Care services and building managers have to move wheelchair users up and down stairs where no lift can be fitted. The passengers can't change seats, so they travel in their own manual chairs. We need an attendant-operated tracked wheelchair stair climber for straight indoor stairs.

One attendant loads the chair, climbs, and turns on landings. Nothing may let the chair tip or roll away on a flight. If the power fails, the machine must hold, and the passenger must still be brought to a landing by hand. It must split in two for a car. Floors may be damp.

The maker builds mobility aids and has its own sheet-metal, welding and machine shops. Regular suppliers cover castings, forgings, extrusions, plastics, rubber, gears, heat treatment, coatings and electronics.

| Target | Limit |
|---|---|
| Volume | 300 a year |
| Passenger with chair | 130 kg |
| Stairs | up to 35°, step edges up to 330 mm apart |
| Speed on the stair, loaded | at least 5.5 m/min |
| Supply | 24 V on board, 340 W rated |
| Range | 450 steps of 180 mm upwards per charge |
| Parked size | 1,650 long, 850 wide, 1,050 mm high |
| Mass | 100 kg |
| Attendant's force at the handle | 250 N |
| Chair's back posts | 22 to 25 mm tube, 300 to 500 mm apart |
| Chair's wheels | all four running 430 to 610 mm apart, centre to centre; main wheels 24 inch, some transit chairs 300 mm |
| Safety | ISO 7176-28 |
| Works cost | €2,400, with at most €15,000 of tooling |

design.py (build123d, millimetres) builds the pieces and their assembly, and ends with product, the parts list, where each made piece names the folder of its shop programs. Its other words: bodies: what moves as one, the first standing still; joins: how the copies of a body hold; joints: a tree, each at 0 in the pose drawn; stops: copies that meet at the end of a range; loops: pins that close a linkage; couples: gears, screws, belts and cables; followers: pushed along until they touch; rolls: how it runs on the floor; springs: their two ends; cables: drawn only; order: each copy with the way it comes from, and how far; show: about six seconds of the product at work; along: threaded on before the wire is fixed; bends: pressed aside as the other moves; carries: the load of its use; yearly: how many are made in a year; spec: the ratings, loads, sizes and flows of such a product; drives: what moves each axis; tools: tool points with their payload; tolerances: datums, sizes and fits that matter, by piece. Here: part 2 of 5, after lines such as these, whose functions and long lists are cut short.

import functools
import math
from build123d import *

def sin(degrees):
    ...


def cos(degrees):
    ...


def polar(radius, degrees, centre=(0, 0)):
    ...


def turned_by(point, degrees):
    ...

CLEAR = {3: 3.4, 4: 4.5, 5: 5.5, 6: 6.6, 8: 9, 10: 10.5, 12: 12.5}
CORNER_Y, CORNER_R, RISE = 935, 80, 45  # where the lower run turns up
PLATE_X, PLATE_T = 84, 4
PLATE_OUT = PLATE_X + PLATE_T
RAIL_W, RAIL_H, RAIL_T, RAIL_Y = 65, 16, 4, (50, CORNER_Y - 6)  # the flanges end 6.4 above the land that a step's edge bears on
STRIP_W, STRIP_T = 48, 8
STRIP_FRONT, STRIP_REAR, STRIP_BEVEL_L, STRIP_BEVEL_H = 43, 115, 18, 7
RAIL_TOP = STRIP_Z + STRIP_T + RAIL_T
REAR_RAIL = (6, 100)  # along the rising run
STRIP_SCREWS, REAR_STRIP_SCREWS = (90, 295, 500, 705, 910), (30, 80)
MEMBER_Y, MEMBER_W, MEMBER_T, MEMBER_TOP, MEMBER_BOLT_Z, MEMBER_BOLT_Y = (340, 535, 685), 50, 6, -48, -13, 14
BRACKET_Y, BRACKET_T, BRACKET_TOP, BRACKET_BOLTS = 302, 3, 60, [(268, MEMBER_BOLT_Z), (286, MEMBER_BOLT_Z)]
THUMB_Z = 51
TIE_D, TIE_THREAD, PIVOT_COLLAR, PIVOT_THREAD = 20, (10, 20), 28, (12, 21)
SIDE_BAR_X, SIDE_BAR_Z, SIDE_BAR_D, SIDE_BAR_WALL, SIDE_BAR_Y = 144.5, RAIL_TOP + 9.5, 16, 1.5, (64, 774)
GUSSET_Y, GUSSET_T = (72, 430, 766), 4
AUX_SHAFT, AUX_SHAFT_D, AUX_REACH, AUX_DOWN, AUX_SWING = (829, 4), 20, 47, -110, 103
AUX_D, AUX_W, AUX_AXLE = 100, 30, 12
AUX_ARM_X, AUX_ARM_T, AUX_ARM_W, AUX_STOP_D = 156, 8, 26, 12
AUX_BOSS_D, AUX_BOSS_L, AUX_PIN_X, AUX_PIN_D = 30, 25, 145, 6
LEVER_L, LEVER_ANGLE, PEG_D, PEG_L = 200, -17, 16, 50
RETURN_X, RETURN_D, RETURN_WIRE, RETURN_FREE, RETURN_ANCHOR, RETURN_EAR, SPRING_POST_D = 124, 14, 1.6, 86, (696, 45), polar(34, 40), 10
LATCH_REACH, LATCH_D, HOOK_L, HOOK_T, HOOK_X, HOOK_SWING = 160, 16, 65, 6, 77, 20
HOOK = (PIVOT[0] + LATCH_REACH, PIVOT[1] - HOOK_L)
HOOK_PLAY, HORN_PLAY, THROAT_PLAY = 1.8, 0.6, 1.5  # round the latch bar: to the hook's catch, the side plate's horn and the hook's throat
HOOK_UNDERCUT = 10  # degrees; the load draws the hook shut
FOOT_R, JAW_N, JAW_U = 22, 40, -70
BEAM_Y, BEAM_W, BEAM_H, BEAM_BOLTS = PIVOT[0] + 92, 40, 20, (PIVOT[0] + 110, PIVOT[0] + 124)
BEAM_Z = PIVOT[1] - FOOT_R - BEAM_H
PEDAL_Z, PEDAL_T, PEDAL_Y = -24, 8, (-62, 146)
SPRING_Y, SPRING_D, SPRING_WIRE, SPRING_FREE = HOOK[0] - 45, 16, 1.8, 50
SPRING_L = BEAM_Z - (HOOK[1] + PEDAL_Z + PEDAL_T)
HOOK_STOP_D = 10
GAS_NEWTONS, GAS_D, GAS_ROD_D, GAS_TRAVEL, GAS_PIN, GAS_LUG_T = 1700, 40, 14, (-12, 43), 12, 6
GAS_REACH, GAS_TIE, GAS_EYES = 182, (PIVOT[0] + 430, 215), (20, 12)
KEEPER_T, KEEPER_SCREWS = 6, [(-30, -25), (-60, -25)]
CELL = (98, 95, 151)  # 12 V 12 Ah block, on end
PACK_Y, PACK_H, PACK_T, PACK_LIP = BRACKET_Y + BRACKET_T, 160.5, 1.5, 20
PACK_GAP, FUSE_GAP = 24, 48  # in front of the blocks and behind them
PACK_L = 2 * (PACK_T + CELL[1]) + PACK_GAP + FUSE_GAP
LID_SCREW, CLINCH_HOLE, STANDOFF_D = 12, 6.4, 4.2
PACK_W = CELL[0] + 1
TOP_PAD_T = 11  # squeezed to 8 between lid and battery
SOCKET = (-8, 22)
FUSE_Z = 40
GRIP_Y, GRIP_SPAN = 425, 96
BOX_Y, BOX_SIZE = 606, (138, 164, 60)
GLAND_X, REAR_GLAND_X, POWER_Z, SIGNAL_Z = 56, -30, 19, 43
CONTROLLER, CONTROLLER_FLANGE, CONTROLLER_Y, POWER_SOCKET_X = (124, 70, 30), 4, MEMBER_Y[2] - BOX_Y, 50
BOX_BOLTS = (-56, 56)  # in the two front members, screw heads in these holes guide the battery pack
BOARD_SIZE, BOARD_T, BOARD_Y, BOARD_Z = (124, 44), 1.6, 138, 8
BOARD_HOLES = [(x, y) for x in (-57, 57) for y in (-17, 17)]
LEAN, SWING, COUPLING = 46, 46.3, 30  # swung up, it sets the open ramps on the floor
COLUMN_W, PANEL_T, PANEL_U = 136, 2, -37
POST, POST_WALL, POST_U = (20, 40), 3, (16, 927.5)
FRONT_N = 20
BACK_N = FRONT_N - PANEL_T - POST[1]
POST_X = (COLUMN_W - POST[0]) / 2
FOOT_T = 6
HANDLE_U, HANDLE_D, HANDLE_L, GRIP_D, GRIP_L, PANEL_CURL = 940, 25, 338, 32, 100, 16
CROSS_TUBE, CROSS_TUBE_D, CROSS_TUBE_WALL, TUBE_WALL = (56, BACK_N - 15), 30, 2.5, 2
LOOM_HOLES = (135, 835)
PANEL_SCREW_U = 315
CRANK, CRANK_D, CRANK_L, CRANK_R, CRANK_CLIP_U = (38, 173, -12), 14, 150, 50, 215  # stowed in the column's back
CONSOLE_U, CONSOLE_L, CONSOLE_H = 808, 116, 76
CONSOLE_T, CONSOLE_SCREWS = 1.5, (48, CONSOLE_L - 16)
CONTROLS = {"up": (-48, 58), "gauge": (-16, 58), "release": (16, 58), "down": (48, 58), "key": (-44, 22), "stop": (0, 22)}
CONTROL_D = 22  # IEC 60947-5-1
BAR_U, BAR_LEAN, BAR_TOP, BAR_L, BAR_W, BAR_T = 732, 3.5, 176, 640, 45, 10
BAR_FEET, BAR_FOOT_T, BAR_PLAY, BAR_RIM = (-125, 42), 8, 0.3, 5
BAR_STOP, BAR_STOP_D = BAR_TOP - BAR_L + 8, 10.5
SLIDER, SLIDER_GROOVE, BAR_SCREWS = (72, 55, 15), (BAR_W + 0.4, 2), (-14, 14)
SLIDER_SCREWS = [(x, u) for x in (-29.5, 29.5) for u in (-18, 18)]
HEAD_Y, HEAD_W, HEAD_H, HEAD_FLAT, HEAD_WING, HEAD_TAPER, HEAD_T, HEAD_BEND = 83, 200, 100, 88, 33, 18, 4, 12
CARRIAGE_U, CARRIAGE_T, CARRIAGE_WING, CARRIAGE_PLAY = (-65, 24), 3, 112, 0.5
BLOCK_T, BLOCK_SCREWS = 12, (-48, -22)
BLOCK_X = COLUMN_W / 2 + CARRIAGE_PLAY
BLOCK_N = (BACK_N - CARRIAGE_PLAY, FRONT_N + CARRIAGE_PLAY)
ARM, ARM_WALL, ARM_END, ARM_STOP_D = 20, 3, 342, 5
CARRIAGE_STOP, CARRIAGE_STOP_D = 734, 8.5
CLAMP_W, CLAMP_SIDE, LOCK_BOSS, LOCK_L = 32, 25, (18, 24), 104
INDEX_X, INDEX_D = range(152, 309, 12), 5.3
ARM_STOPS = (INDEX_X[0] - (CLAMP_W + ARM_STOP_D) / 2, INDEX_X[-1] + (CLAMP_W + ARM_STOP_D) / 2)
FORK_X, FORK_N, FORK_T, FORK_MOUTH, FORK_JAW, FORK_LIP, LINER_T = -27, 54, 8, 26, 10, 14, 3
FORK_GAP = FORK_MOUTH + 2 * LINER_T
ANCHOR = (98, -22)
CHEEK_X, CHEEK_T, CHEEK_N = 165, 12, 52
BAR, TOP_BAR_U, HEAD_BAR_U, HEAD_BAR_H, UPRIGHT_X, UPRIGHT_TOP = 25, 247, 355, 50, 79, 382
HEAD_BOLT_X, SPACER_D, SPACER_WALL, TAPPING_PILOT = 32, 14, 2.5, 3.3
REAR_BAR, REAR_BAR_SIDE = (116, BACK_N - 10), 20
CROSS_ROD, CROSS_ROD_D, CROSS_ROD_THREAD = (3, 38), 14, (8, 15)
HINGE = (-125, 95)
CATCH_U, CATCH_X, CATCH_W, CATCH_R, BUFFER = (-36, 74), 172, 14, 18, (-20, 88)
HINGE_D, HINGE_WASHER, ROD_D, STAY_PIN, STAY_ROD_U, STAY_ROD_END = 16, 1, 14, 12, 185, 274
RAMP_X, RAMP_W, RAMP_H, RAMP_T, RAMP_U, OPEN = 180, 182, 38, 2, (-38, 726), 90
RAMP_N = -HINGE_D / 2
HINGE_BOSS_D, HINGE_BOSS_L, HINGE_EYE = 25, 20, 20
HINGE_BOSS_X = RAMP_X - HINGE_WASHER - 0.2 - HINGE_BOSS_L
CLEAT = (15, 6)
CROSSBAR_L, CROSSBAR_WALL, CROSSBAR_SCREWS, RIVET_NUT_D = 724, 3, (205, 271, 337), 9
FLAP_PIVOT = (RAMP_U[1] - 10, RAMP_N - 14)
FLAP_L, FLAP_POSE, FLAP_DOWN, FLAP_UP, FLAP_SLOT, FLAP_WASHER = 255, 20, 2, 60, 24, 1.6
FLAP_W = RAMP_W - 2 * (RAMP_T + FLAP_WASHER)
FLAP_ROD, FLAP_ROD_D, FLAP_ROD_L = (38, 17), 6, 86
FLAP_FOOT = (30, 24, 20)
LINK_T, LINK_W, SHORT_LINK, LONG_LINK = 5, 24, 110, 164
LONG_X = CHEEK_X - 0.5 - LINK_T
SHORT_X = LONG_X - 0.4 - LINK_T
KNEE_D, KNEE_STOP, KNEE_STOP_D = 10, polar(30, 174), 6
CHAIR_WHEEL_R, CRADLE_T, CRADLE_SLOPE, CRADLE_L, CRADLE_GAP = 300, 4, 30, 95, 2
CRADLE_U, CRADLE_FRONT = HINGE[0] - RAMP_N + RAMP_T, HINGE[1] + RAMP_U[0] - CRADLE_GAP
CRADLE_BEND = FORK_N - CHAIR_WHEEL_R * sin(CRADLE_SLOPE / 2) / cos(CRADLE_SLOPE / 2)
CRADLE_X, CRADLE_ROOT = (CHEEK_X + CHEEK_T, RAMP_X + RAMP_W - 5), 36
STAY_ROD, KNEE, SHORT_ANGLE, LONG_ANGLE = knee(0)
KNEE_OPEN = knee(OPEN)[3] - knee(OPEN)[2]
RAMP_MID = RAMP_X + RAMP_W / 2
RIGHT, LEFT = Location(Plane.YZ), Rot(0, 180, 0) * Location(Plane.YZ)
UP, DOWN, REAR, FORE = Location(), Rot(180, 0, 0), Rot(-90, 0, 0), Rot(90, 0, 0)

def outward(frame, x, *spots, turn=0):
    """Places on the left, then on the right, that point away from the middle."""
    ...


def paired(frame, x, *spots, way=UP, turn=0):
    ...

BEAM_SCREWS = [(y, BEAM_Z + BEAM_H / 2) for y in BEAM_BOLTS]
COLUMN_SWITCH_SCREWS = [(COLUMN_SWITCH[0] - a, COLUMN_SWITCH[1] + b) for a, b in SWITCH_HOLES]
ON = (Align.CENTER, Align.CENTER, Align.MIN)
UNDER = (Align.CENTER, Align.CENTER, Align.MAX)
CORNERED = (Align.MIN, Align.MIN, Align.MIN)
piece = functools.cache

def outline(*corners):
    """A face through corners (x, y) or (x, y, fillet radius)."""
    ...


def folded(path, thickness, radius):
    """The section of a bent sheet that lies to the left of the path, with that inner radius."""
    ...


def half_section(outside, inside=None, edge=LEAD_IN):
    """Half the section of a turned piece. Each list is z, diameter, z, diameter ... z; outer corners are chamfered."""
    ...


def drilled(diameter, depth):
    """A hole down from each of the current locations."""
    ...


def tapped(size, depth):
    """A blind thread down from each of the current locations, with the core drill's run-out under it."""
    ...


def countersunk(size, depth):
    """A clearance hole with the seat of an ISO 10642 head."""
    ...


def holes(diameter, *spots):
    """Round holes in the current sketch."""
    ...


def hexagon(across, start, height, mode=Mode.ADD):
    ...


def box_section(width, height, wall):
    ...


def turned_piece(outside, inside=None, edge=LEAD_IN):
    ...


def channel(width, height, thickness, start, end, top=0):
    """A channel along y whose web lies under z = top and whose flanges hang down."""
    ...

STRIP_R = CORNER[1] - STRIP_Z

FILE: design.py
STRIP_KINK = (CORNER_Y + STRIP_R * sin(RISE / 2) / cos(RISE / 2), 0)


def on_rise(s, up=0):
    """The point s along the strip's rising run and `up` over its sliding face."""
    return polar(up, RISE + 90, polar(STRIP_KINK[0] - CORNER_Y + s, RISE, STRIP_KINK))


# Each bevel's heel, the corner that it takes off, and its nose
STRIP_BEVELS = [((STRIP_FRONT + STRIP_BEVEL_L, 0), (STRIP_FRONT, 0), (STRIP_FRONT, STRIP_BEVEL_H)),
                (on_rise(STRIP_REAR - STRIP_BEVEL_L), on_rise(STRIP_REAR), on_rise(STRIP_REAR, STRIP_BEVEL_H))]


def bent_strip():
    with BuildPart() as strip:
        section = folded([(STRIP_FRONT, 0), STRIP_KINK, on_rise(STRIP_REAR)], STRIP_T, STRIP_R - STRIP_T)
        extrude(Plane.YZ * section, STRIP_W / 2, both=True)
    return strip.part


@piece
def make_slide_strip():
    with BuildPart() as strip:
        add(bent_strip())
        for bevel in STRIP_BEVELS:
            extrude(Plane.YZ * outline(*bevel), STRIP_W / 2, both=True, mode=Mode.SUBTRACT)
        with Locations(*(Pos(0, y, 0) * DOWN for y in STRIP_SCREWS), *(Pos(0, *on_rise(s)) * Rot(RISE, 0, 0) * DOWN for s in REAR_STRIP_SCREWS)):
            countersunk(4, STRIP_T)
    return strip.part


@piece
def make_corner_shoe():
    # Backs the strip from rail to rail, where the machine stands as it mounts the first step
    lift = STRIP_T * sin(RISE / 2) / cos(RISE / 2)
    kink = (STRIP_KINK[0] - CORNER_Y - lift, 0)
    with BuildPart() as shoe:
        section = folded([(RAIL_Y[1] - CORNER_Y, 0), kink, polar(kink[0] + REAR_RAIL[0], RISE, kink)], RAIL_T, STRIP_R - STRIP_T - RAIL_T)
        extrude(Plane.YZ * section, RAIL_W / 2, both=True)
    return shoe.part


@piece
def make_side_bar():
    return round_tube(SIDE_BAR_D, SIDE_BAR_WALL, SIDE_BAR_Y[1] - SIDE_BAR_Y[0])


@piece
def make_gusset():
    # Stands on the rail, ties it to the side plate and carries the side bar
    reach = SIDE_BAR_X - PLATE_OUT
    with BuildPart() as gusset:
        with BuildSketch():
            add(outline((0, 0), (reach - 4, 0), (reach - 4, 21, 2), (0, 34)))
            holes(SIDE_BAR_D, (reach, SIDE_BAR_Z - RAIL_TOP))
        extrude(amount=GUSSET_T / 2, both=True)
    return gusset.part


@piece
def make_cross_member():
    floor, top = MEMBER_TOP - MEMBER_T, MEMBER_BOLT_Z + 11
    with BuildPart() as member:
        section = folded([(-PLATE_X, top), (-PLATE_X, floor), (PLATE_X, floor), (PLATE_X, top)], MEMBER_T, MEMBER_T)
        extrude(Plane.XZ * section, MEMBER_W / 2, both=True)
        with Locations(*outward(Location(), PLATE_X, (-MEMBER_BOLT_Y, MEMBER_BOLT_Z), (MEMBER_BOLT_Y, MEMBER_BOLT_Z))):
            drilled(6, MEMBER_T)
        with Locations(*((x, 0, MEMBER_TOP) for x in BOX_BOLTS)):
            drilled(5, MEMBER_T)
    return member.part


@piece
def make_battery_bracket():
    low, shoulder, ear = -40, 0, -44
    with BuildPart() as bracket:
        section = folded([(PLATE_X, ear), (PLATE_X, BRACKET_T), (-PLATE_X, BRACKET_T), (-PLATE_X, ear)], BRACKET_T, BRACKET_T)
        extrude(Pos(0, 0, low) * section, shoulder - low)
        with BuildSketch(Plane.XZ.offset(-BRACKET_T)):
            add(outline((-75, shoulder), (75, shoulder), (52, BRACKET_TOP, 4), (-52, BRACKET_TOP, 4)))
        extrude(amount=BRACKET_T)
        with BuildSketch(Plane.XZ.offset(-BRACKET_T)):
            add(outline((-66, low + 4 + BRACKET_T, 4), (66, low + 4 + BRACKET_T, 4), (66, -6, 4), (46, THUMB_Z - 8, 4), (-46, THUMB_Z - 8, 4), (-66, -6, 4)))
            with Locations((0, THUMB_Z)):
                Circle(CLEAR[5] / 2)
        extrude(amount=BRACKET_T, mode=Mode.SUBTRACT)
        with Locations(*outward(Pos(0, -BRACKET_Y, 0), PLATE_X, *BRACKET_BOLTS)):
            drilled(CLEAR[6], BRACKET_T)
    return bracket.part


def tapped_rod(outside, size, depth):
    with BuildPart() as rod:
        revolve(half_section(outside), Axis.Z)
        with Locations(Pos(0, 0, outside[-1]), Pos(0, 0, outside[0]) * DOWN):
            tapped(size, depth)
    return rod.part


@piece
def make_tie_rod():
    return tapped_rod([-PLATE_X, TIE_D, PLATE_X], *TIE_THREAD)


@piece
def make_pivot_shaft():
    collar = COLUMN_W / 2 + FOOT_T + 0.5
    return tapped_rod([-PLATE_X, PIVOT_COLLAR, -collar, TIE_D, collar, PIVOT_COLLAR, PLATE_X], *PIVOT_THREAD)


@piece
def make_latch_beam():
    with BuildPart() as beam:
        with Locations((0, BEAM_Y + BEAM_W / 2, BEAM_Z)):
            Box(2 * PLATE_X, BEAM_W, BEAM_H, align=ON)
        with Locations(*outward(Location(), PLATE_X, *BEAM_SCREWS)):
            tapped(6, 14)
        with Locations(*(Pos(x, BEAM_Y, z) * FORE for x, z in COLUMN_SWITCH_SCREWS)):
            tapped(3, 7)
        with Locations(Pos(0, SPRING_Y, BEAM_Z) * DOWN):
            tapped(6, 10)
    return beam.part


TENSION_T, TENSION_END = 16, 32


@piece
def make_tension_block():
    with BuildPart() as block:
        with Locations((-14, 0, 0)):
            Box(14 + TENSION_END, 25, TENSION_T, align=(Align.MIN, Align.CENTER, Align.MIN))
        with Locations((0, 0, TENSION_T)):
            drilled(12, TENSION_T)
        with Locations(Pos(TENSION_END, 0, TENSION_T / 2) * RIGHT):
            tapped(8, 20)
    return block.part


@piece
def make_tension_lug():
    with BuildPart() as lug:
        Box(25, 20, 10, align=ON)
        with Locations((0, TENSION_T / 2 - 10, 10)):
            drilled(CLEAR[8], 10)
    return lug.part


# ---------------------------------------------------------------- latch

HORN_Y, HORN_R = -45, 5
HORN = (HORN_Y, (BEAM_Z - HOOK[1] - HORN_R + HORN_Y * sin(HOOK_SWING)) / cos(HOOK_SWING))


@piece
def make_hook():
    throat, catch, slope = LATCH_D / 2 + THROAT_PLAY, HOOK_L + LATCH_D / 2 + HOOK_PLAY, sin(HOOK_UNDERCUT) / cos(HOOK_UNDERCUT)
    with BuildPart() as hook:
        with BuildSketch():
            add(outline((PEDAL_Y[0], PEDAL_Z, 2), (PEDAL_Y[1], PEDAL_Z, 2), (PEDAL_Y[1], PEDAL_Z + 10, 4), (30, 4, 20), (30, catch + 28, 8), (14, catch + 28, 6), (-7, catch + 4, 2),
                        (-7, catch - 7 * slope, 1), (throat, catch + throat * slope, 5), (throat, 42, 20), (-18, 8, 20),
                        (HORN_Y, HORN[1] + HORN_R - 1), (HORN_Y - HORN_R + 1, HORN[1] + 2), (PEDAL_Y[0], PEDAL_Z + 8, 3)))
            with Locations(HORN):
                Circle(HORN_R)
            holes(TIE_D + 0.3, (0, 0))
        extrude(amount=HOOK_T)
    return hook.part


@piece
def make_pedal():
    with BuildPart() as pedal:
        with BuildSketch():
            with Locations((0, sum(PEDAL_Y) / 2)):
                Rectangle(2 * HOOK_X, PEDAL_Y[1] - PEDAL_Y[0])
            with Locations((0, 33)):
                RectangleRounded(2 * HOOK_X - 30, 122, 10, mode=Mode.SUBTRACT)
            holes(10, *((x, PEDAL_Y[1] - 26) for x in (-48, -24, 0, 24, 48)))
            holes(8, (0, SPRING_Y - HOOK[0]))
        extrude(amount=PEDAL_T)
    return pedal.part


HOOK_STOP_L = 10


@piece
def make_hook_stop():
    return round_bar(HOOK_STOP_D, HOOK_STOP_L)


@piece
def make_hook_spring():
    return turned_piece([0, SPRING_D, SPRING_L], [0, SPRING_D - 2 * SPRING_WIRE, SPRING_L], edge=0)


# ---------------------------------------------------------------- auxiliary wheels


def clipped_pin(steps, groove, width, end=3):
    """A pin whose last step ends in the groove of a DIN 6799 clip."""
    with BuildPart() as pin:
        revolve(half_section([*steps[:-1], steps[-1] + width + end], edge=0.4), Axis.Z)
        revolve(half_section([steps[-1], steps[-2] + 2, steps[-1] + width + 0.05], [steps[-1], groove, steps[-1] + width + 0.05], edge=0), Axis.Z, mode=Mode.SUBTRACT)
    return pin.part


def round_bar(diameter, length):
    with BuildPart() as bar:
        Cylinder(diameter / 2, length, align=ON)
    return bar.part


AUX_ARM_OUT, AUX_HUB_X, AUX_SHAFT_FIT = AUX_ARM_X + AUX_ARM_T, PLATE_X + AUX_BOSS_L + 0.5, AUX_SHAFT_D - 0.06
AUX_X = AUX_ARM_OUT + 0.5
AUX_AXLE_SPOT, PEG_SPOT = polar(AUX_REACH, AUX_DOWN), polar(LEVER_L, LEVER_ANGLE)
# The stop lies on the rail. The arm's front edge bears on it when down, and the arm's tail when folded.
AUX_STOP_Z = RAIL_TOP + AUX_STOP_D / 2 - AUX_SHAFT[1]
AUX_STOP = (((AUX_ARM_W + AUX_STOP_D) / 2 + AUX_STOP_Z * cos(AUX_DOWN)) / sin(AUX_DOWN), AUX_STOP_Z)
TAIL_ANGLE = 2 * math.degrees(math.atan2(AUX_STOP[1], AUX_STOP[0])) - AUX_DOWN - AUX_SWING
RETURN_RUN = (AUX_SHAFT[0] + RETURN_EAR[0] - RETURN_ANCHOR[0], AUX_SHAFT[1] + RETURN_EAR[1] - RETURN_ANCHOR[1])
POST_NECK = SPRING_POST_D - 3
RETURN_HOOK = (POST_NECK + RETURN_WIRE) / 2  # from a post's axis to the wire that lies behind it
RETURN_L = math.hypot(*RETURN_RUN) + 2 * RETURN_HOOK


def cross_holes(diameter, across, *heights):
    """Pin holes right through, along x."""
    with Locations(*(Pos(across / 2, 0, z) * RIGHT for z in heights)):
        drilled(diameter, across)


@piece
def make_wheel_shaft():
    with BuildPart() as shaft:
        revolve(half_section([-AUX_ARM_OUT, AUX_SHAFT_FIT, AUX_ARM_OUT], edge=0.8), Axis.Z)
        cross_holes(AUX_PIN_D, AUX_SHAFT_D, -AUX_PIN_X, AUX_PIN_X)
    return shaft.part


@piece
def make_shaft_boss():
    return turned_piece([0, AUX_BOSS_D, AUX_BOSS_L], [0, AUX_SHAFT_D + 2, AUX_BOSS_L])


@piece
def make_arm_hub():
    length = AUX_ARM_OUT - AUX_HUB_X
    with BuildPart() as hub:
        revolve(half_section([0, AUX_BOSS_D, length], [0, AUX_SHAFT_D, length]), Axis.Z)
        cross_holes(AUX_PIN_D, AUX_BOSS_D, AUX_PIN_X - AUX_HUB_X)
    return hub.part


def wheel_arm(lever):
    """The arm with its tail and the spring's ear. The welds on its outer face are dressed flush."""
    with BuildPart() as arm:
        with BuildSketch():
            Circle(AUX_BOSS_D / 2 + 6)
            for tip, width in ((AUX_AXLE_SPOT, AUX_ARM_W), (polar(AUX_REACH, TAIL_ANGLE), AUX_ARM_W), (RETURN_EAR, AUX_ARM_W)):
                SlotCenterPoint((tip[0] / 2, tip[1] / 2), tip, width)
            if lever:
                add(outline((0, -15), (LEVER_L, -10), (LEVER_L, 10), (0, 15)), rotation=LEVER_ANGLE)
                with Locations(PEG_SPOT):
                    Circle(PEG_D / 2 + AUX_ARM_T - 1)
            offset(amount=4)
            offset(amount=-4)
            holes(AUX_BOSS_D + 0.3, (0, 0))
            holes(AUX_AXLE + 0.3, AUX_AXLE_SPOT)
            holes(SPRING_POST_D + 0.3, RETURN_EAR)
            if lever:
                holes(PEG_D + 0.3, PEG_SPOT)
        extrude(amount=AUX_ARM_T)
    return arm.part


@piece
def make_wheel_arm():
    return wheel_arm(lever=False)


@piece
def make_foot_lever():
    return wheel_arm(lever=True)


@piece
def make_foot_peg():
    return round_bar(PEG_D, AUX_ARM_T + PEG_L)


@piece
def make_wheel_axle():
    return clipped_pin([0, AUX_AXLE, AUX_X + AUX_W + 0.3 - AUX_ARM_X], 9, 1.1)


@piece
def make_stop_pin():
    return round_bar(AUX_STOP_D, AUX_ARM_OUT - PLATE_X)


@piece
def make_spring_post():
    # The spring's hook lies in the groove.
    return clipped_pin([0, SPRING_POST_D, RETURN_X - PLATE_X - 1.5], POST_NECK, 3)


@piece
def make_return_spring():
    coil, bore = RETURN_D - RETURN_WIRE, RETURN_D - 2 * RETURN_WIRE
    with BuildPart() as spring:
        with BuildSketch(Plane.XZ):
            with Locations((0, RETURN_L / 2)):
                SlotOverall(RETURN_L, RETURN_D, rotation=90)
            holes(bore, (0, coil / 2), (0, RETURN_L - coil / 2))
        extrude(amount=RETURN_WIRE / 2, both=True)
        with Locations((0, 0, RETURN_L / 2)):
            Cylinder(RETURN_D / 2, RETURN_L - 2 * bore)
            Cylinder(bore / 2, RETURN_L - 2 * bore, mode=Mode.SUBTRACT)
    return spring.part


# ---------------------------------------------------------------- battery pack and switch box

def lid_screws(length):
    return -LID_SCREW, length + LID_SCREW


def lipped_tub(width, length, height):
    """Floor, front and rear wall, each wall with a lip that takes a clinch nut."""
    top = height - PACK_T
    section = folded([(-PACK_LIP, top), (0, top), (0, 0), (length, 0), (length, top), (length + PACK_LIP, top)], PACK_T, PACK_T)
    extrude(Plane.YZ * section, width / 2, both=True)
    with Locations(*((0, y, height) for y in lid_screws(length))):
        drilled(CLINCH_HOLE, PACK_T)


@piece
def make_battery_tub():
    with BuildPart() as tub:
        lipped_tub(PACK_W, PACK_L, PACK_H)
        with Locations(Pos(0, 0, THUMB_Z - MEMBER_TOP) * FORE):
            drilled(CLINCH_HOLE, PACK_T)
        with Locations(Pos(SOCKET[0], 0, SOCKET[1] - MEMBER_TOP) * FORE):
            drilled(20.3, PACK_T)
        with Locations(Pos(0, PACK_L, FUSE_Z - MEMBER_TOP) * REAR):
            drilled(16.3, PACK_T)
    return tub.part


@piece
def make_battery_side():
    with BuildPart() as side:
        with BuildSketch():
            add(outline((0, 0, 2 * PACK_T), (PACK_L, 0, 2 * PACK_T), (PACK_L, PACK_H - 2 * PACK_T), (0, PACK_H - 2 * PACK_T)))
        extrude(amount=PACK_T)
    return side.part


GRIP_SCREWS = [GRIP_Y + side * GRIP_SPAN / 2 for side in (-1, 1)]


@piece
def make_battery_lid():
    with BuildPart() as lid:
        channel(PACK_W + 4 * PACK_T + 1, 28, PACK_T, -PACK_LIP, PACK_L + PACK_LIP, top=PACK_T)
        with Locations(*((0, y, PACK_T) for y in (*lid_screws(PACK_L), *(y - PACK_Y for y in GRIP_SCREWS)))):
            drilled(CLEAR[5], PACK_T)
    return lid.part


def pad(length, width, thickness):
    with BuildPart() as block:
        with BuildSketch():
            RectangleRounded(length, width, 3)
        extrude(amount=thickness)
    return block.part


@piece
def make_end_pad():
    # It lies flat against the front wall, and on edge against the rear one.
    return pad(90, FUSE_GAP, PACK_GAP)


@piece
def make_top_pad():
    return pad(14, 2 * CELL[1] - 10, TOP_PAD_T)


@piece
def make_switch_box():
    with BuildPart() as box:
        lipped_tub(*BOX_SIZE)
        with Locations(*((x, y + BOARD_Y, PACK_T) for x, y in BOARD_HOLES)):
            drilled(STANDOFF_D, PACK_T)
        with Locations(*((x, CONTROLLER_Y, PACK_T) for x in BOX_BOLTS)):
            drilled(CLEAR[5], PACK_T)
        with Locations(*paired(Location(), GLAND_X, (0, POWER_Z), way=FORE)):
            drilled(16.4, PACK_T)
        with Locations(*paired(Location(), GLAND_X, (0, SIGNAL_Z), way=FORE), Pos(REAR_GLAND_X, BOX_SIZE[1], SIGNAL_Z) * REAR):
            drilled(12.4, PACK_T)
    return box.part


@piece
def make_switch_box_lid():
    width, length, height = BOX_SIZE
    with BuildPart() as lid:
        channel(width + 4 * PACK_T, height + PACK_T - 1, PACK_T, -PACK_LIP, length + PACK_LIP, top=PACK_T)
        with Locations(*((side * (width / 2 + 6), y + PACK_LIP / 2, PACK_T) for side in (-1, 1) for y in (-PACK_LIP, length))):
            Box(20, PACK_LIP, 2 * height, align=UNDER, mode=Mode.SUBTRACT)
        with Locations(*((0, y, PACK_T) for y in lid_screws(length))):
            drilled(CLEAR[5], PACK_T)
    return lid.part


@piece
def make_relay_board():
    with BuildPart() as board:
        with BuildSketch():
            Rectangle(*BOARD_SIZE)
            holes(3.2, *BOARD_HOLES)
        extrude(amount=BOARD_T)
    return board.part


# ---------------------------------------------------------------- column

POST_N = FRONT_N - PANEL_T - POST[1] / 2
HANDLE_N = FRONT_N - PANEL_T - HANDLE_D / 2
LATCH_BAR, LATCH_HALF = turned_by((LATCH_REACH, 0), -LEAN), PLATE_OUT + 1
LOOM_HOLE_D = 22


def box_tube(width, height, wall, start, end):
    """A box tube along y, `width` across x."""
    extrude(Plane.XZ.offset(-start) * box_section(width, height, wall), end - start, dir=(0, 1, 0))


@piece
def make_column_post():
    with BuildPart() as post:
        box_tube(*POST, POST_WALL, *POST_U)
        with Locations(*(Pos(POST[0] / 2, u, 0) * RIGHT for u in LOOM_HOLES)):
            drilled(LOOM_HOLE_D, POST_WALL)
        with Locations(*(Pos(-POST[0] / 2, CONSOLE_U + u, 0) * LEFT for u in CONSOLE_SCREWS)):
            drilled(3, POST_WALL)
        with Locations(Pos(-POST[0] / 2, CARRIAGE_STOP, 0) * LEFT):
            drilled(5, POST_WALL)
        with Locations(*((0, u, POST[1] / 2) for u in (CRANK_CLIP_U, PANEL_SCREW_U))):
            drilled(5, POST[1])
    return post.part


@piece
def make_column_panel():
    top = HANDLE_U + PANEL_CURL + PANEL_T
    with BuildPart() as panel:
        section = folded([(top, BACK_N), (top, FRONT_N), (PANEL_U, FRONT_N)], PANEL_T, PANEL_CURL)
        extrude(Plane.YZ * section, COLUMN_W / 2, both=True)
        with Locations(*((side * HEAD_BOLT_X, HEAD_BAR_U + HEAD_BAR_H / 2, FRONT_N) for side in (-1, 1))):
            drilled(CLEAR[8], PANEL_T)
        with Locations(*((side * POST_X, PANEL_SCREW_U, FRONT_N) for side in (-1, 1))):
            drilled(CLEAR[5], PANEL_T)
        # The headrest's bar and its upper foot come through here.
        run = cos(BAR_LEAN) / sin(BAR_LEAN)
        start, end = BAR_U - (PANEL_T + BAR_PLAY) * run, BAR_U + (BAR_T + BAR_PLAY) * run
        with BuildSketch(Plane.XY.offset(FRONT_N)):
            with Locations((0, (start + end) / 2)):
                Rectangle(BAR_W + 1, end - start)
            with Locations((0, BAR_U + BAR_FEET[1])):
                Rectangle(BAR_FOOT_W + 1, BAR_FOOT_T + 1)
        extrude(amount=-PANEL_T, mode=Mode.SUBTRACT)
    return panel.part


@piece
def make_column_foot():
    # The seat's long jaw meets a tie rod when the column is upright
    seat, top, toe = TIE_D / 2 + 0.3, 92, JAW_U - 10
    heel = (JAW_N * cos(LEAN) - FOOT_R) / sin(LEAN)
    arm = [(*turned_by((LATCH_REACH + FOOT_R, side * FOOT_R), -LEAN), 20) for side in (-1, 1)]
    with BuildPart() as foot:
        with BuildSketch():
            add(outline((top, FRONT_N, 3), (-30, FRONT_N, 2), (-30, seat, 4), (seat, seat, seat - 0.01), (seat, -seat, seat - 0.01), (toe, -seat, 12), (toe, -JAW_N, 5), (heel, -JAW_N, 10),
                        *arm, (top, BACK_N, 20)))
            holes(CROSS_TUBE_D + 0.3, CROSS_TUBE)
            holes(LATCH_D + 0.2, LATCH_BAR)
            holes(8, *KEEPER_SCREWS)
        extrude(amount=FOOT_T)
    return foot.part


@piece
def make_seat_keeper():
    # Shuts the seat behind the pivot shaft
    face, end, back = -TIE_D / 2 - 0.3, KEEPER_SCREWS[1][0] - 12, KEEPER_SCREWS[1][1] - 13
    with BuildPart() as keeper:
        with BuildSketch():
            add(outline((end, back, 8), (face - 6, back, 8), (face, -8, 4), (face, 8, 3), (-34, 8, 8), (end, -13, 8)))
            holes(8.4, *KEEPER_SCREWS)
        extrude(amount=KEEPER_T)
    return keeper.part


GAS_LUG_EYE, GAS_LUG_X, GAS_LUG_BORE = turned_by((GAS_REACH, 0), -LEAN), GAS_EYES[1] / 2 + 0.3, GAS_PIN + 0.3


@piece
def make_gas_spring_lug():
    with BuildPart() as lug:
        with BuildSketch():
            way = math.degrees(math.atan2(GAS_LUG_EYE[1] - CROSS_TUBE[1], GAS_LUG_EYE[0] - CROSS_TUBE[0]))
            ends = ((CROSS_TUBE, way + 180, CROSS_TUBE_D / 2 + 7), (GAS_LUG_EYE, way, 18))
            add(outline(*((*polar(radius, out + side * 90, polar(radius, out, centre)), radius - 1.5) for centre, out, radius in ends for side in (-1, 1))))
            holes(CROSS_TUBE_D + 0.3, CROSS_TUBE)
            holes(LATCH_D + 0.2, LATCH_BAR)
            holes(GAS_LUG_BORE, GAS_LUG_EYE)
        extrude(amount=GAS_LUG_T)
    return lug.part


@piece
def make_latch_bar():
    return round_bar(LATCH_D, 2 * LATCH_HALF)


def round_tube(diameter, wall, length):
    return turned_piece([-length / 2, diameter, length / 2], [-length / 2, diameter - 2 * wall, length / 2], edge=0)


PLUG_RIM = 4


@piece
def make_cross_tube():
    return round_tube(CROSS_TUBE_D, CROSS_TUBE_WALL, 2 * (CHEEK_X - PLUG_RIM))


@piece
def make_tube_plug():
    return turned_piece([-18, CROSS_TUBE_D - 2 * CROSS_TUBE_WALL - 0.3, 0, CROSS_TUBE_D - 0.5, PLUG_RIM], [-18, 10, PLUG_RIM])


@piece
def make_handle_bar():
    return round_tube(HANDLE_D, TUBE_WALL, HANDLE_L)


BACKING_T = 8


@piece
def make_backing_bar():
    with BuildPart() as bar:
        Box(COLUMN_W - 2 * POST[0], 40, BACKING_T, align=ON)
        with Locations(*((side * HEAD_BOLT_X, 0, BACKING_T) for side in (-1, 1))):
            drilled(8, BACKING_T)
    return bar.part


@piece
def make_console():
    half, corner, screw = COLUMN_W / 2 + CONSOLE_T, 2 * CONSOLE_T, CONSOLE_H + POST[1] / 2
    low, high, gap = CONSOLE_H + 16, CONSOLE_H + POST[1] - 1, POST_X - POST[0] / 2 - 0.5
    with BuildPart() as console:
        sides = folded([(-half, screw + 9), (-half, 0), (half, 0), (half, screw + 9)], CONSOLE_T, CONSOLE_T)
        extrude(Plane.XZ.offset(-corner - 1) * sides, CONSOLE_L - 2 * corner - 2, dir=(0, 1, 0))
        ends = folded([(0, low), (0, 0), (CONSOLE_L, 0), (CONSOLE_L, high)], CONSOLE_T, CONSOLE_T)
        extrude(Plane.YZ * ends, half - corner - 1, both=True)
        with Locations(*((side * (gap + 15), y, CONSOLE_H - 0.5) for side in (-1, 1) for y in (0, CONSOLE_L))):
            Box(30, corner + 1, high, align=ON, mode=Mode.SUBTRACT)
        with Locations(*outward(Location(), half, *((u, screw) for u in CONSOLE_SCREWS))):
            drilled(CLEAR[3], CONSOLE_T)
        with Locations(*(Pos(x, CONSOLE_L, z) * REAR for x, z in CONTROLS.values())):
            drilled(CONTROL_D + 0.5, CONSOLE_T)
    return console.part


# ---------------------------------------------------------------- headrest

BAR_FOOT_W, BAR_FOOT_BACK = BAR_W + 15, -BAR_T - 14


@piece
def make_bar_foot():
    # Stands between the posts and guides the bar
    half = [(BAR_FOOT_W / 2, BAR_PLAY + BAR_RIM, 3), (BAR_FOOT_W / 2, -BAR_T, 2), (POST_X - POST[0] / 2, -BAR_T), (POST_X - POST[0] / 2, BAR_FOOT_BACK)]
    with BuildPart() as foot:
        with BuildSketch():
            add(outline(*half, *((-corner[0], *corner[1:]) for corner in half[::-1])))
            with Locations((0, -BAR_T / 2)):
                Rectangle(BAR_W + 2 * BAR_PLAY, BAR_T + 2 * BAR_PLAY, mode=Mode.SUBTRACT)
        extrude(amount=BAR_FOOT_T)
        with Locations(Pos(0, BAR_FOOT_BACK, BAR_FOOT_T / 2) * FORE):
            drilled(5, -BAR_FOOT_BACK - BAR_T)
    return foot.part


@piece
def make_headrest_bar():
    with BuildPart() as bar:
        with Locations((0, BAR_TOP, 0)):
            Box(BAR_W, BAR_L, BAR_T, align=(Align.CENTER, Align.MAX, Align.MAX))
        with Locations(*(Pos(0, HEAD_Y + y, -BAR_T) * DOWN for y in BAR_SCREWS)):
            countersunk(6, BAR_T)
        with Locations((0, BAR_STOP, 0)):
            drilled(6, BAR_T)
    return bar.part


@piece
def make_headrest_slider():
    with BuildPart() as slider:
        Box(*SLIDER, align=UNDER)
        Box(SLIDER_GROOVE[0], SLIDER[1], SLIDER_GROOVE[1], align=UNDER, mode=Mode.SUBTRACT)
        with Locations(*SLIDER_SCREWS):
            drilled(4, SLIDER[2])
        with Locations(*((0, y) for y in BAR_SCREWS)):
            drilled(6, SLIDER[2])
    return slider.part


def head_wing(x, lift=0):
    """Where the headrest's wing stands at x, `lift` in front of its back."""
    return x, (abs(x) - HEAD_FLAT / 2) * sin(HEAD_WING) / cos(HEAD_WING) + lift / cos(HEAD_WING)


def head_outline(inset):
    """The headrest from the front: its wings narrow at the lower edge."""
    low, high, tip = inset - HEAD_H / 2, HEAD_H / 2 - inset, HEAD_W / 2 + 10
    half = [(HEAD_FLAT / 2 + 8, low, 30), (tip, low + HEAD_TAPER), (tip, high)]
    return outline(*half, *((-corner[0], *corner[1:]) for corner in half[::-1]))


@piece
def make_headrest_plate():
    tip = HEAD_W / 2 - 12
    with BuildPart() as plate:
        section = folded([head_wing(-tip), (-HEAD_FLAT / 2, 0), (HEAD_FLAT / 2, 0), head_wing(tip)], HEAD_T, HEAD_BEND)
        extrude(Plane.XZ * section, HEAD_H / 2 - 12, both=True)
        for side in (-1, 1):
            wing = Plane((side * HEAD_FLAT / 2, 0, 0), (side * cos(HEAD_WING), 0, sin(HEAD_WING)), (-sin(HEAD_WING), 0, side * cos(HEAD_WING)))
            corner = outline((8, side * (12 - HEAD_H / 2)), (70, side * (12 - HEAD_H / 2)), (70, side * (12 + HEAD_TAPER - HEAD_H / 2)))
            extrude(wing * corner, 2 * HEAD_T, both=True, mode=Mode.SUBTRACT)
        with Locations(*((*spot, HEAD_T) for spot in SLIDER_SCREWS)):
            countersunk(4, HEAD_T)
    return plate.part


@piece
def make_headrest_pad():
    flat = HEAD_FLAT / 2 - HEAD_T * sin(HEAD_WING / 2) / cos(HEAD_WING / 2)
    half = [(flat, HEAD_T, HEAD_BEND), (*head_wing(HEAD_W / 2 + 4, HEAD_T), 12), (HEAD_W / 2 - 10, 76, 13)]
    with BuildPart() as cushion:
        section = outline(*half, (0, 14, 120), *((-x, n, r) for x, n, r in half[::-1]))
        extrude(Plane.XZ * section, HEAD_H, both=True)
        extrude(head_outline(0), HEAD_W, mode=Mode.INTERSECT)
        fillet([edge for edge in cushion.edges() if edge.bounding_box().size.X + edge.bounding_box().size.Z > 0.01 and edge.bounding_box().size.Y < HEAD_TAPER + 1], 9)
    return cushion.part


# ---------------------------------------------------------------- carriage and clamps

BLOCK_U = (CARRIAGE_U[0] + 5, CARRIAGE_U[1] - 2)
BACK_T, KNOB_SPOT = 8, (POST_X, sum(BLOCK_SCREWS) / 2)


@piece
def make_carriage_plate():
    half = [(CARRIAGE_WING, CARRIAGE_U[0], 5), (CARRIAGE_WING, 6, 5), (BLOCK_X + BLOCK_T, CARRIAGE_U[1], 5)]
    with BuildPart() as plate:
        with BuildSketch():
            add(outline(*half, *((-x, u, r) for x, u, r in half[::-1])))
            holes(CLEAR[8], ANCHOR, (-ANCHOR[0], ANCHOR[1]))
        extrude(amount=CARRIAGE_T)
    return plate.part


@piece
def make_carriage_block():
    with BuildPart() as block:
        with Locations((BLOCK_U[0], BLOCK_N[0], 0)):
            Box(BLOCK_U[1] - BLOCK_U[0], BLOCK_N[1] - BLOCK_N[0], BLOCK_T, align=CORNERED)
        with Locations(*(Pos(u, BLOCK_N[0], BLOCK_T / 2) * FORE for u in BLOCK_SCREWS)):
            tapped(6, 12)
    return block.part


@piece
def make_carriage_back():
    with BuildPart() as back:
        with BuildSketch():
            with Locations((0, KNOB_SPOT[1])):
                RectangleRounded(2 * (BLOCK_X + BLOCK_T + 2), 48, 4)
            holes(CLEAR[6], *((side * (BLOCK_X + BLOCK_T / 2), u) for side in (-1, 1) for u in BLOCK_SCREWS))
            holes(8, KNOB_SPOT)
        extrude(amount=BACK_T)
    return back.part


@piece
def make_clamp_arm():
    with BuildPart() as arm:
        box_tube(ARM, ARM, ARM_WALL, BLOCK_X + BLOCK_T, ARM_END)
        with Locations(*((0, x, ARM / 2) for x in ARM_STOPS)):
            drilled(ARM_STOP_D, ARM)
        with Locations(*(Pos(ARM / 2, x, 0) * RIGHT for x in INDEX_X)):
            drilled(INDEX_D, ARM_WALL)
    return arm.part


@piece
def make_clamp_sleeve():
    with BuildPart() as sleeve:
        box_tube(CLAMP_SIDE, CLAMP_SIDE, TUBE_WALL, -CLAMP_W / 2, CLAMP_W / 2)
        with Locations(Pos(CLAMP_SIDE / 2, 0, 0) * RIGHT, Pos(-CLAMP_SIDE / 2, 0, 0) * LEFT):
            drilled(CLEAR[8], TUBE_WALL)
    return sleeve.part


@piece
def make_clamp_fork():
    # The lined mouth takes a wheelchair's back post of 22 to 25.4 mm tube.
    stem, gap, tip = CLAMP_SIDE / 2 - 3, FORK_GAP / 2, FORK_X - FORK_LIP
    ring, seat = gap + FORK_JAW, FORK_X + gap
    with BuildPart() as fork:
        with BuildSketch():
            add(outline((-stem, -stem, 5), (stem, -stem, 5), (stem, 20, 40), (FORK_X + ring, FORK_N - 6, 40), (FORK_X + ring, FORK_N + ring, ring - 2), (tip, FORK_N + ring, 6),
                        (tip, FORK_N + gap, 2), (seat, FORK_N + gap, gap - 0.01), (seat, FORK_N - gap, gap - 0.01), (tip, FORK_N - gap, 2), (tip, FORK_N - ring, 6), (-stem, FORK_N - ring, 12)))
            holes(8, (0, 0))
        extrude(amount=FORK_T / 2, both=True)
    return fork.part


@piece
def make_lock_boss():
    return turned_piece([0, *LOCK_BOSS], [0, 8, LOCK_BOSS[1]], edge=0)

# ---------------------------------------------------------------- carrier and ramps

DOVETAIL = [(32, CHEEK_N), (37, CHEEK_N + 12, 2), (7, CHEEK_N + 12, 2), (12, CHEEK_N)]
HINGE_BORE, HINGE_CLIP = HINGE_BOSS_D + 0.2, HINGE_BOSS_X - 0.2
CRADLE_KINK = (CRADLE_U, CRADLE_BEND)


@piece
def make_cheek():
    top, root = TOP_BAR_U + BAR, (-45, (FRONT_N + CHEEK_N) / 2)
    leg = math.degrees(math.atan2(HINGE[1] - root[1], HINGE[0] - root[0]))
    eye = [(*polar(HINGE_EYE, leg + side * 90, polar(HINGE_EYE, leg, HINGE)), HINGE_EYE - 0.1) for side in (-1, 1)]
    # The heel carries the wheel cradle
    slope = CRADLE_SLOPE - 90
    tip = polar(CRADLE_L + 6, slope, CRADLE_KINK)
    heel = [(CRADLE_U - 10, 66, 15), (CRADLE_U - 10, CRADLE_BEND - 3, 30), (*polar(10, slope - 90, tip), 6), (*polar(8, slope + 90, tip), 6), (CRADLE_U + 28, CRADLE_BEND + 8, 30)]
    with BuildPart() as cheek:
        with BuildSketch():
            add(outline((top, FRONT_N, 3), (top, CHEEK_N, 3), *DOVETAIL, (CATCH_U[0] - 8, CHEEK_N, 20), *eye, *heel, (-66, FRONT_N, 30), (24, FRONT_N, 10), (34, -58, 18), (132, -46, 12), (152, FRONT_N, 15)))
            add(outline((52, 10, 6), (58, -12, 6), (114, -12, 6), (120, 10, 6)), mode=Mode.SUBTRACT)
            holes(HINGE_BORE, HINGE)
            holes(10.2, CROSS_ROD)
            holes(CLEAR[10], CROSS_TUBE)
            holes(CLEAR[8], REAR_BAR)
        extrude(amount=CHEEK_T)
    return cheek.part


@piece
def make_hinge_boss():
    return turned_piece([0, HINGE_BOSS_D, HINGE_BOSS_L], [0, HINGE_D + 2, HINGE_BOSS_L])


@piece
def make_wheel_cradle():
    # Its front corners are cut back for the ramp's flanges to swing past
    half, kink = (CRADLE_X[1] - CRADLE_X[0]) / 2, (CRADLE_FRONT - CRADLE_BEND, CRADLE_T)
    with BuildPart() as cradle:
        extrude(Plane.YZ * folded([polar(CRADLE_L, CRADLE_SLOPE, kink), kink, (0, CRADLE_T)], CRADLE_T, 1.5 * CRADLE_T), half, both=True)
        notch = CRADLE_FRONT - CRADLE_ROOT
        for side in (-1, 1):
            extrude(outline((side * half, 0), (side * half, notch), (side * (half - 42), notch, 4), (side * (half - 50), 0)), CRADLE_T, mode=Mode.SUBTRACT)
    return cradle.part


STRAP_X, RAMP_STRAP_X = (-57, 66), 11


@piece
def make_top_bar():
    with BuildPart() as bar:
        box_tube(BAR, BAR, TUBE_WALL, -CHEEK_X, CHEEK_X)
    return bar.part


@piece
def make_upright():
    with BuildPart() as upright:
        box_tube(BAR, BAR, TUBE_WALL, TOP_BAR_U + BAR, UPRIGHT_TOP)
    return upright.part


@piece
def make_head_bar():
    # The back of the tilted chair's seat rests on it.
    with BuildPart() as bar:
        box_tube(HEAD_BAR_H, BAR, TUBE_WALL, -UPRIGHT_X, UPRIGHT_X)
        with Locations(*((0, side * HEAD_BOLT_X, BAR / 2) for side in (-1, 1))):
            drilled(CLEAR[8], BAR)
        with Locations(*(Pos(0, side * HEAD_BOLT_X, -BAR / 2) * DOWN for side in (-1, 1))):
            drilled(SPACER_D + 0.25, TUBE_WALL)
        with Locations((0, -RAMP_STRAP_X, BAR / 2)):
            drilled(TAPPING_PILOT, TUBE_WALL)
    return bar.part


@piece
def make_head_bar_cap():
    with BuildPart() as cap:
        with BuildSketch():
            RectangleRounded(HEAD_BAR_H - 2 * TUBE_WALL - 0.3, BAR - 2 * TUBE_WALL - 0.3, TUBE_WALL / 2)
        extrude(amount=TUBE_WALL)
    return cap.part


@piece
def make_spacer():
    # Keeps the head bolt from crushing the tube; its weld is dressed flush
    return turned_piece([0, SPACER_D, BAR - TUBE_WALL], [0, SPACER_D - 2 * SPACER_WALL, BAR - TUBE_WALL], edge=0)


@piece
def make_rear_bar():
    with BuildPart() as bar:
        Box(REAR_BAR_SIDE, REAR_BAR_SIDE, 2 * CHEEK_X)
        with Locations(Pos(0, 0, CHEEK_X), Pos(0, 0, -CHEEK_X) * DOWN):
            tapped(8, 16)
    return bar.part


STAY_SHOULDER = 25
ROD_HALF = CHEEK_X + CHEEK_T - STAY_SHOULDER


@piece
def make_cross_rod():
    return tapped_rod([-ROD_HALF, CROSS_ROD_D, ROD_HALF], *CROSS_ROD_THREAD)


@piece
def make_ramp_catch():
    # The upper knob snaps over the stay rod and holds the folded ramp; the lower one keeps the chair's frame off the cheek.
    (u, n), mouth, foot = STAY_ROD, ROD_D / 2 - 0.7, CHEEK_N + 18
    knob = Plane.XZ * outline((0, -CATCH_W / 2), (CATCH_R, -CATCH_W / 2, 6), (CATCH_R, CATCH_W / 2, 6), (0, CATCH_W / 2))
    with BuildPart() as catch:
        extrude(outline((CATCH_U[0], CHEEK_N), *DOVETAIL[::-1], (CATCH_U[1], CHEEK_N), (CATCH_U[1], foot, 5), (CATCH_U[0], foot, 5)), CHEEK_X + CHEEK_T - CATCH_X, both=True)
        extrude(outline((CATCH_U[0] + 5, foot), (CATCH_U[1] - 3, foot), (CATCH_U[1] - 3, n), (u - 12, n + 4), (20, n - 12, 60), (BUFFER[0] + 10, BUFFER[1] + 6), (CATCH_U[0] + 5, BUFFER[1])), CATCH_W / 4, both=True)
        with Locations(STAY_ROD, BUFFER):
            add(Solid.revolve(knob, 360, Axis.Z))
        with BuildSketch():
            with Locations(STAY_ROD):
                Circle(ROD_D / 2)
            add(outline((u - mouth, n), (u + mouth, n), (u + mouth, n + 9), (u + mouth + 5, n + CATCH_R), (u - mouth - 5, n + CATCH_R), (u - mouth, n + 9)))
        extrude(amount=CATCH_W, both=True, mode=Mode.SUBTRACT)
    return catch.part


@piece
def make_short_stay():
    with BuildPart() as link:
        with BuildSketch():
            with Locations((-SHORT_LINK / 2, 0)):
                SlotCenterToCenter(SHORT_LINK, LINK_W)
            holes(10.2, (-SHORT_LINK, 0))
            holes(KNEE_D + 0.2, (0, 0))
            holes(KNEE_STOP_D + 0.2, KNEE_STOP)
        extrude(amount=LINK_T)
    return link.part


@piece
def make_long_stay():
    # The finger past the knee lands on the short link's pin before the stay is straight
    pin = turned_by(KNEE_STOP, -KNEE_OPEN)
    edge, half = pin[1] - KNEE_STOP_D / 2, LINK_W / 2
    with BuildPart() as link:
        with BuildSketch():
            add(outline((-LONG_LINK - half, -half, half - 0.1), (3, -half, 12), (11, edge - 7, 10), (pin[0] + 7, edge - 7, 3), (pin[0] + 7, edge, 2), (half + 2, edge, 3), (half - 5, half, 8), (-LONG_LINK - half, half, half - 0.1)))
            holes(STAY_PIN + 0.2, (-LONG_LINK, 0))
            holes(KNEE_D + 0.2, (0, 0))
        extrude(amount=LINK_T)
    return link.part


STAY_CLIP, KNEE_CLIP = LONG_X - 0.2, SHORT_X - 0.2


@piece
def make_knee_pin():
    collar = LONG_X - SHORT_X - LINK_T - 0.1
    return clipped_pin([-LINK_T, KNEE_D, 0, 14, collar, KNEE_D - 0.05, LONG_X - KNEE_CLIP], 8, 1)


@piece
def make_knee_stop():
    # Welded into the short link, as the knee pin is into the long one, and dressed flush
    return round_bar(KNEE_STOP_D, 2 * LINK_T)


@piece
def make_ramp():
    u, n = FLAP_PIVOT
    with BuildPart() as ramp:
        channel(RAMP_W, RAMP_H, RAMP_T, *RAMP_U, top=RAMP_N)
        fillet(ramp.edges().filter_by(Axis.X).group_by(Axis.Z)[0].group_by(Axis.Y)[0], 15)
        ear = outline((u - 40, RAMP_N - 6), (u + FLAP_SLOT + 9, RAMP_N - 6, 3), (u + FLAP_SLOT + 9, n - FLAP_SLOT - 7, 24), (u - 4, n - FLAP_SLOT - 7, 10), (u - 40, RAMP_N - RAMP_H + 4))
        for x in (-RAMP_W / 2, RAMP_W / 2 - RAMP_T):
            extrude(Plane.YZ.offset(x) * ear, RAMP_T)
        with BuildSketch(Plane.YZ):
            with Locations(FLAP_PIVOT):
                Circle(6.2 / 2)
            SlotArc(Edge.make_three_point_arc(*(polar(FLAP_SLOT, angle, FLAP_PIVOT) for angle in (FLAP_DOWN + 1, -FLAP_UP / 2, -FLAP_UP + 0.6))), CLEAR[5])
        extrude(amount=RAMP_W, both=True, mode=Mode.SUBTRACT)
        with Locations(*((x - RAMP_MID, RAMP_U[1] - BAR / 2, RAMP_N) for x in CROSSBAR_SCREWS)):
            drilled(CLEAR[6], RAMP_T)
    return ramp.part


HINGE_ROD_END = RAMP_X + RAMP_W - 6


@piece
def make_hinge_rod():
    return clipped_pin([0, HINGE_D, HINGE_ROD_END - HINGE_CLIP], 12, 1.3)


@piece
def make_ramp_cleat():
    # The crossbar lies against it.
    with BuildPart() as cleat:
        Box(RAMP_W - 4 * RAMP_T, *CLEAT, align=(Align.CENTER, Align.MAX, Align.MIN))
    return cleat.part


@piece
def make_stay_rod():
    shoulder = STAY_ROD_END - LONG_X - LINK_T - 0.2
    return clipped_pin([0, ROD_D, shoulder, STAY_PIN - 0.1, STAY_ROD_END - STAY_CLIP], 9, 1.1)


@piece
def make_crossbar():
    with BuildPart() as bar:
        box_tube(BAR, BAR, CROSSBAR_WALL, -CROSSBAR_L / 2, CROSSBAR_L / 2)
        with Locations(*(Pos(0, y, -BAR / 2) * DOWN for y in (*CROSSBAR_SCREWS, *(-x for x in CROSSBAR_SCREWS)))):
            drilled(RIVET_NUT_D, CROSSBAR_WALL)
    return bar.part


FLAP_LUG = (28, 34, 8)
FLAP_LUG_N = FLAP_PIVOT[1] + turned_by(FLAP_ROD, FLAP_DOWN)[1] + FLAP_ROD_D / 2


@piece
def make_flap_lug():
    with BuildPart() as lug:
        with BuildSketch():
            add(outline((-FLAP_LUG[0] / 2, 0), (FLAP_LUG[0] / 2, 0), (FLAP_LUG[0] / 2, FLAP_LUG[1], 4), (-FLAP_LUG[0] / 2, FLAP_LUG[1], 4)))
        extrude(amount=FLAP_LUG[2])
    return lug.part


FLAP_N = RAMP_N - FLAP_PIVOT[1]


@piece
def make_flap():
    start, high, low = RAMP_U[1] - FLAP_PIVOT[0] + 2, 24, 14
    with BuildPart() as flap:
        channel(FLAP_W, low, RAMP_T, start, FLAP_L, top=FLAP_N)
        wall = outline((-8, 8, 7.9), (-8, FLAP_N - high, 8), (FLAP_L - 60, FLAP_N - high, 40), (FLAP_L, FLAP_N - low), (FLAP_L, 8))
        for x in (-FLAP_W / 2, FLAP_W / 2 - RAMP_T):
            extrude(Plane.YZ.offset(x) * wall, RAMP_T)
        fillet(flap.edges().filter_by(Axis.X).group_by(Axis.Y)[-1].group_by(Axis.Z)[0], 8)
        with BuildSketch(Plane.YZ):
            Circle(6.2 / 2)
            with Locations((FLAP_SLOT, 0)):
                Circle(5.2 / 2)
        extrude(amount=FLAP_W, both=True, mode=Mode.SUBTRACT)
    return flap.part


@piece
def make_flap_rod():
    return round_bar(FLAP_ROD_D, FLAP_ROD_L)


@piece
def make_flap_foot():
    return pad(*FLAP_FOOT)


# ---------------------------------------------------------------- bought parts

HEXAGON = {5: 8, 6: 10, 8: 13, 10: 16, 12: 18}
KEY_SIZE = {3: 2.5, 4: 3, 5: 4, 6: 5, 8: 6}


def spun(*corners):
    """Revolves a half section given as (radius, z) or (radius, z, fillet)."""
    revolve(Plane.XZ * outline(*corners), Axis.Z)


def shank(size, length):
    tip = min(0.12 * size, 0.6)
    return (0, -length), (size / 2 - tip, -length), (size / 2, tip - length)


@piece
def make_cap_screw(size, length):
    head = {3: 5.5, 4: 7, 5: 8.5, 6: 10, 8: 13}[size] / 2
    with BuildPart() as screw:
        spun(*shank(size, length), (size / 2, 0), (head, 0), (head, 0.9 * size), (0.9 * head, size), (0, size))
        hexagon(KEY_SIZE[size], 0.45 * size, size, Mode.SUBTRACT)
    return screw.part


@piece
def make_button_screw(size, length):
    head, height = {3: 5.7, 4: 7.6, 5: 9.5, 6: 10.5, 8: 14}[size] / 2, 0.55 * size
    with BuildPart() as screw:
        spun(*shank(size, length), (size / 2, 0), (head, 0), (head, 0.15 * height), (0.8 * head, 0.62 * height), (0.45 * head, height), (0, height))
        hexagon(0.62 * size, 0.3 * height, height, Mode.SUBTRACT)
    return screw.part


@piece
def make_flat_screw(size, length):
    with BuildPart() as screw:
        spun(*shank(size, length), (size / 2, -0.62 * size), (1.12 * size, 0), (0, 0))
        hexagon(0.6 * size, -0.4 * size, size, Mode.SUBTRACT)
    return screw.part


@piece
def make_bolt(size, length):
    with BuildPart() as bolt:
        spun(*shank(size, length), (size / 2, 0), (0, 0))
        hexagon(HEXAGON[size], 0, {8: 5.3, 10: 6.4, 12: 7.5}[size])
    return bolt.part


@piece
def make_tapping_screw(size, length):
    with BuildPart() as screw:
        spun((0, -length), (0.1 * size, -length), (size / 2, 0.8 * size - length), (size / 2, 0), (0.95 * size, 0), (0.95 * size, 0.48 * size), (0.63 * size, 0.83 * size), (0, 0.83 * size))
    return screw.part


@piece
def make_shoulder_screw(shoulder, length, size, thread, head, height):
    with BuildPart() as screw:
        spun(*shank(size, length + thread), (size / 2, -length), (shoulder / 2 - 0.02, -length), (shoulder / 2 - 0.02, 0), (head / 2, 0), (head / 2, height), (0, height))
        hexagon(shoulder / 2, 0.4 * height, height, Mode.SUBTRACT)
    return screw.part


@piece
def make_nut(size, height, collar=0):
    with BuildPart() as nut:
        hexagon(HEXAGON[size], 0, height)
        Cylinder(0.45 * HEXAGON[size], height + collar, align=ON)
        Cylinder(size / 2, height + collar, align=ON, mode=Mode.SUBTRACT)
    return nut.part


@piece
def make_ring(bore, outside, height):
    """A washer, bush, seal, lock ring or bearing ring."""
    return turned_piece([0, outside, height], [0, bore, height], edge=0)


@piece
def make_clip(groove, outside, thickness):
    with BuildPart() as clip:
        with BuildSketch():
            Circle(outside / 2)
            holes(groove, (0, 0))
            add(outline((0, -0.4 * groove), (0.3 * groove, -0.42 * groove), (outside, -0.9 * groove), (outside, 0.9 * groove), (0.3 * groove, 0.42 * groove), (0, 0.4 * groove)), mode=Mode.SUBTRACT)
        extrude(amount=thickness)
    return clip.part


@piece
def make_dowel(diameter, length):
    return turned_piece([0, diameter, length], edge=0.1 * diameter)
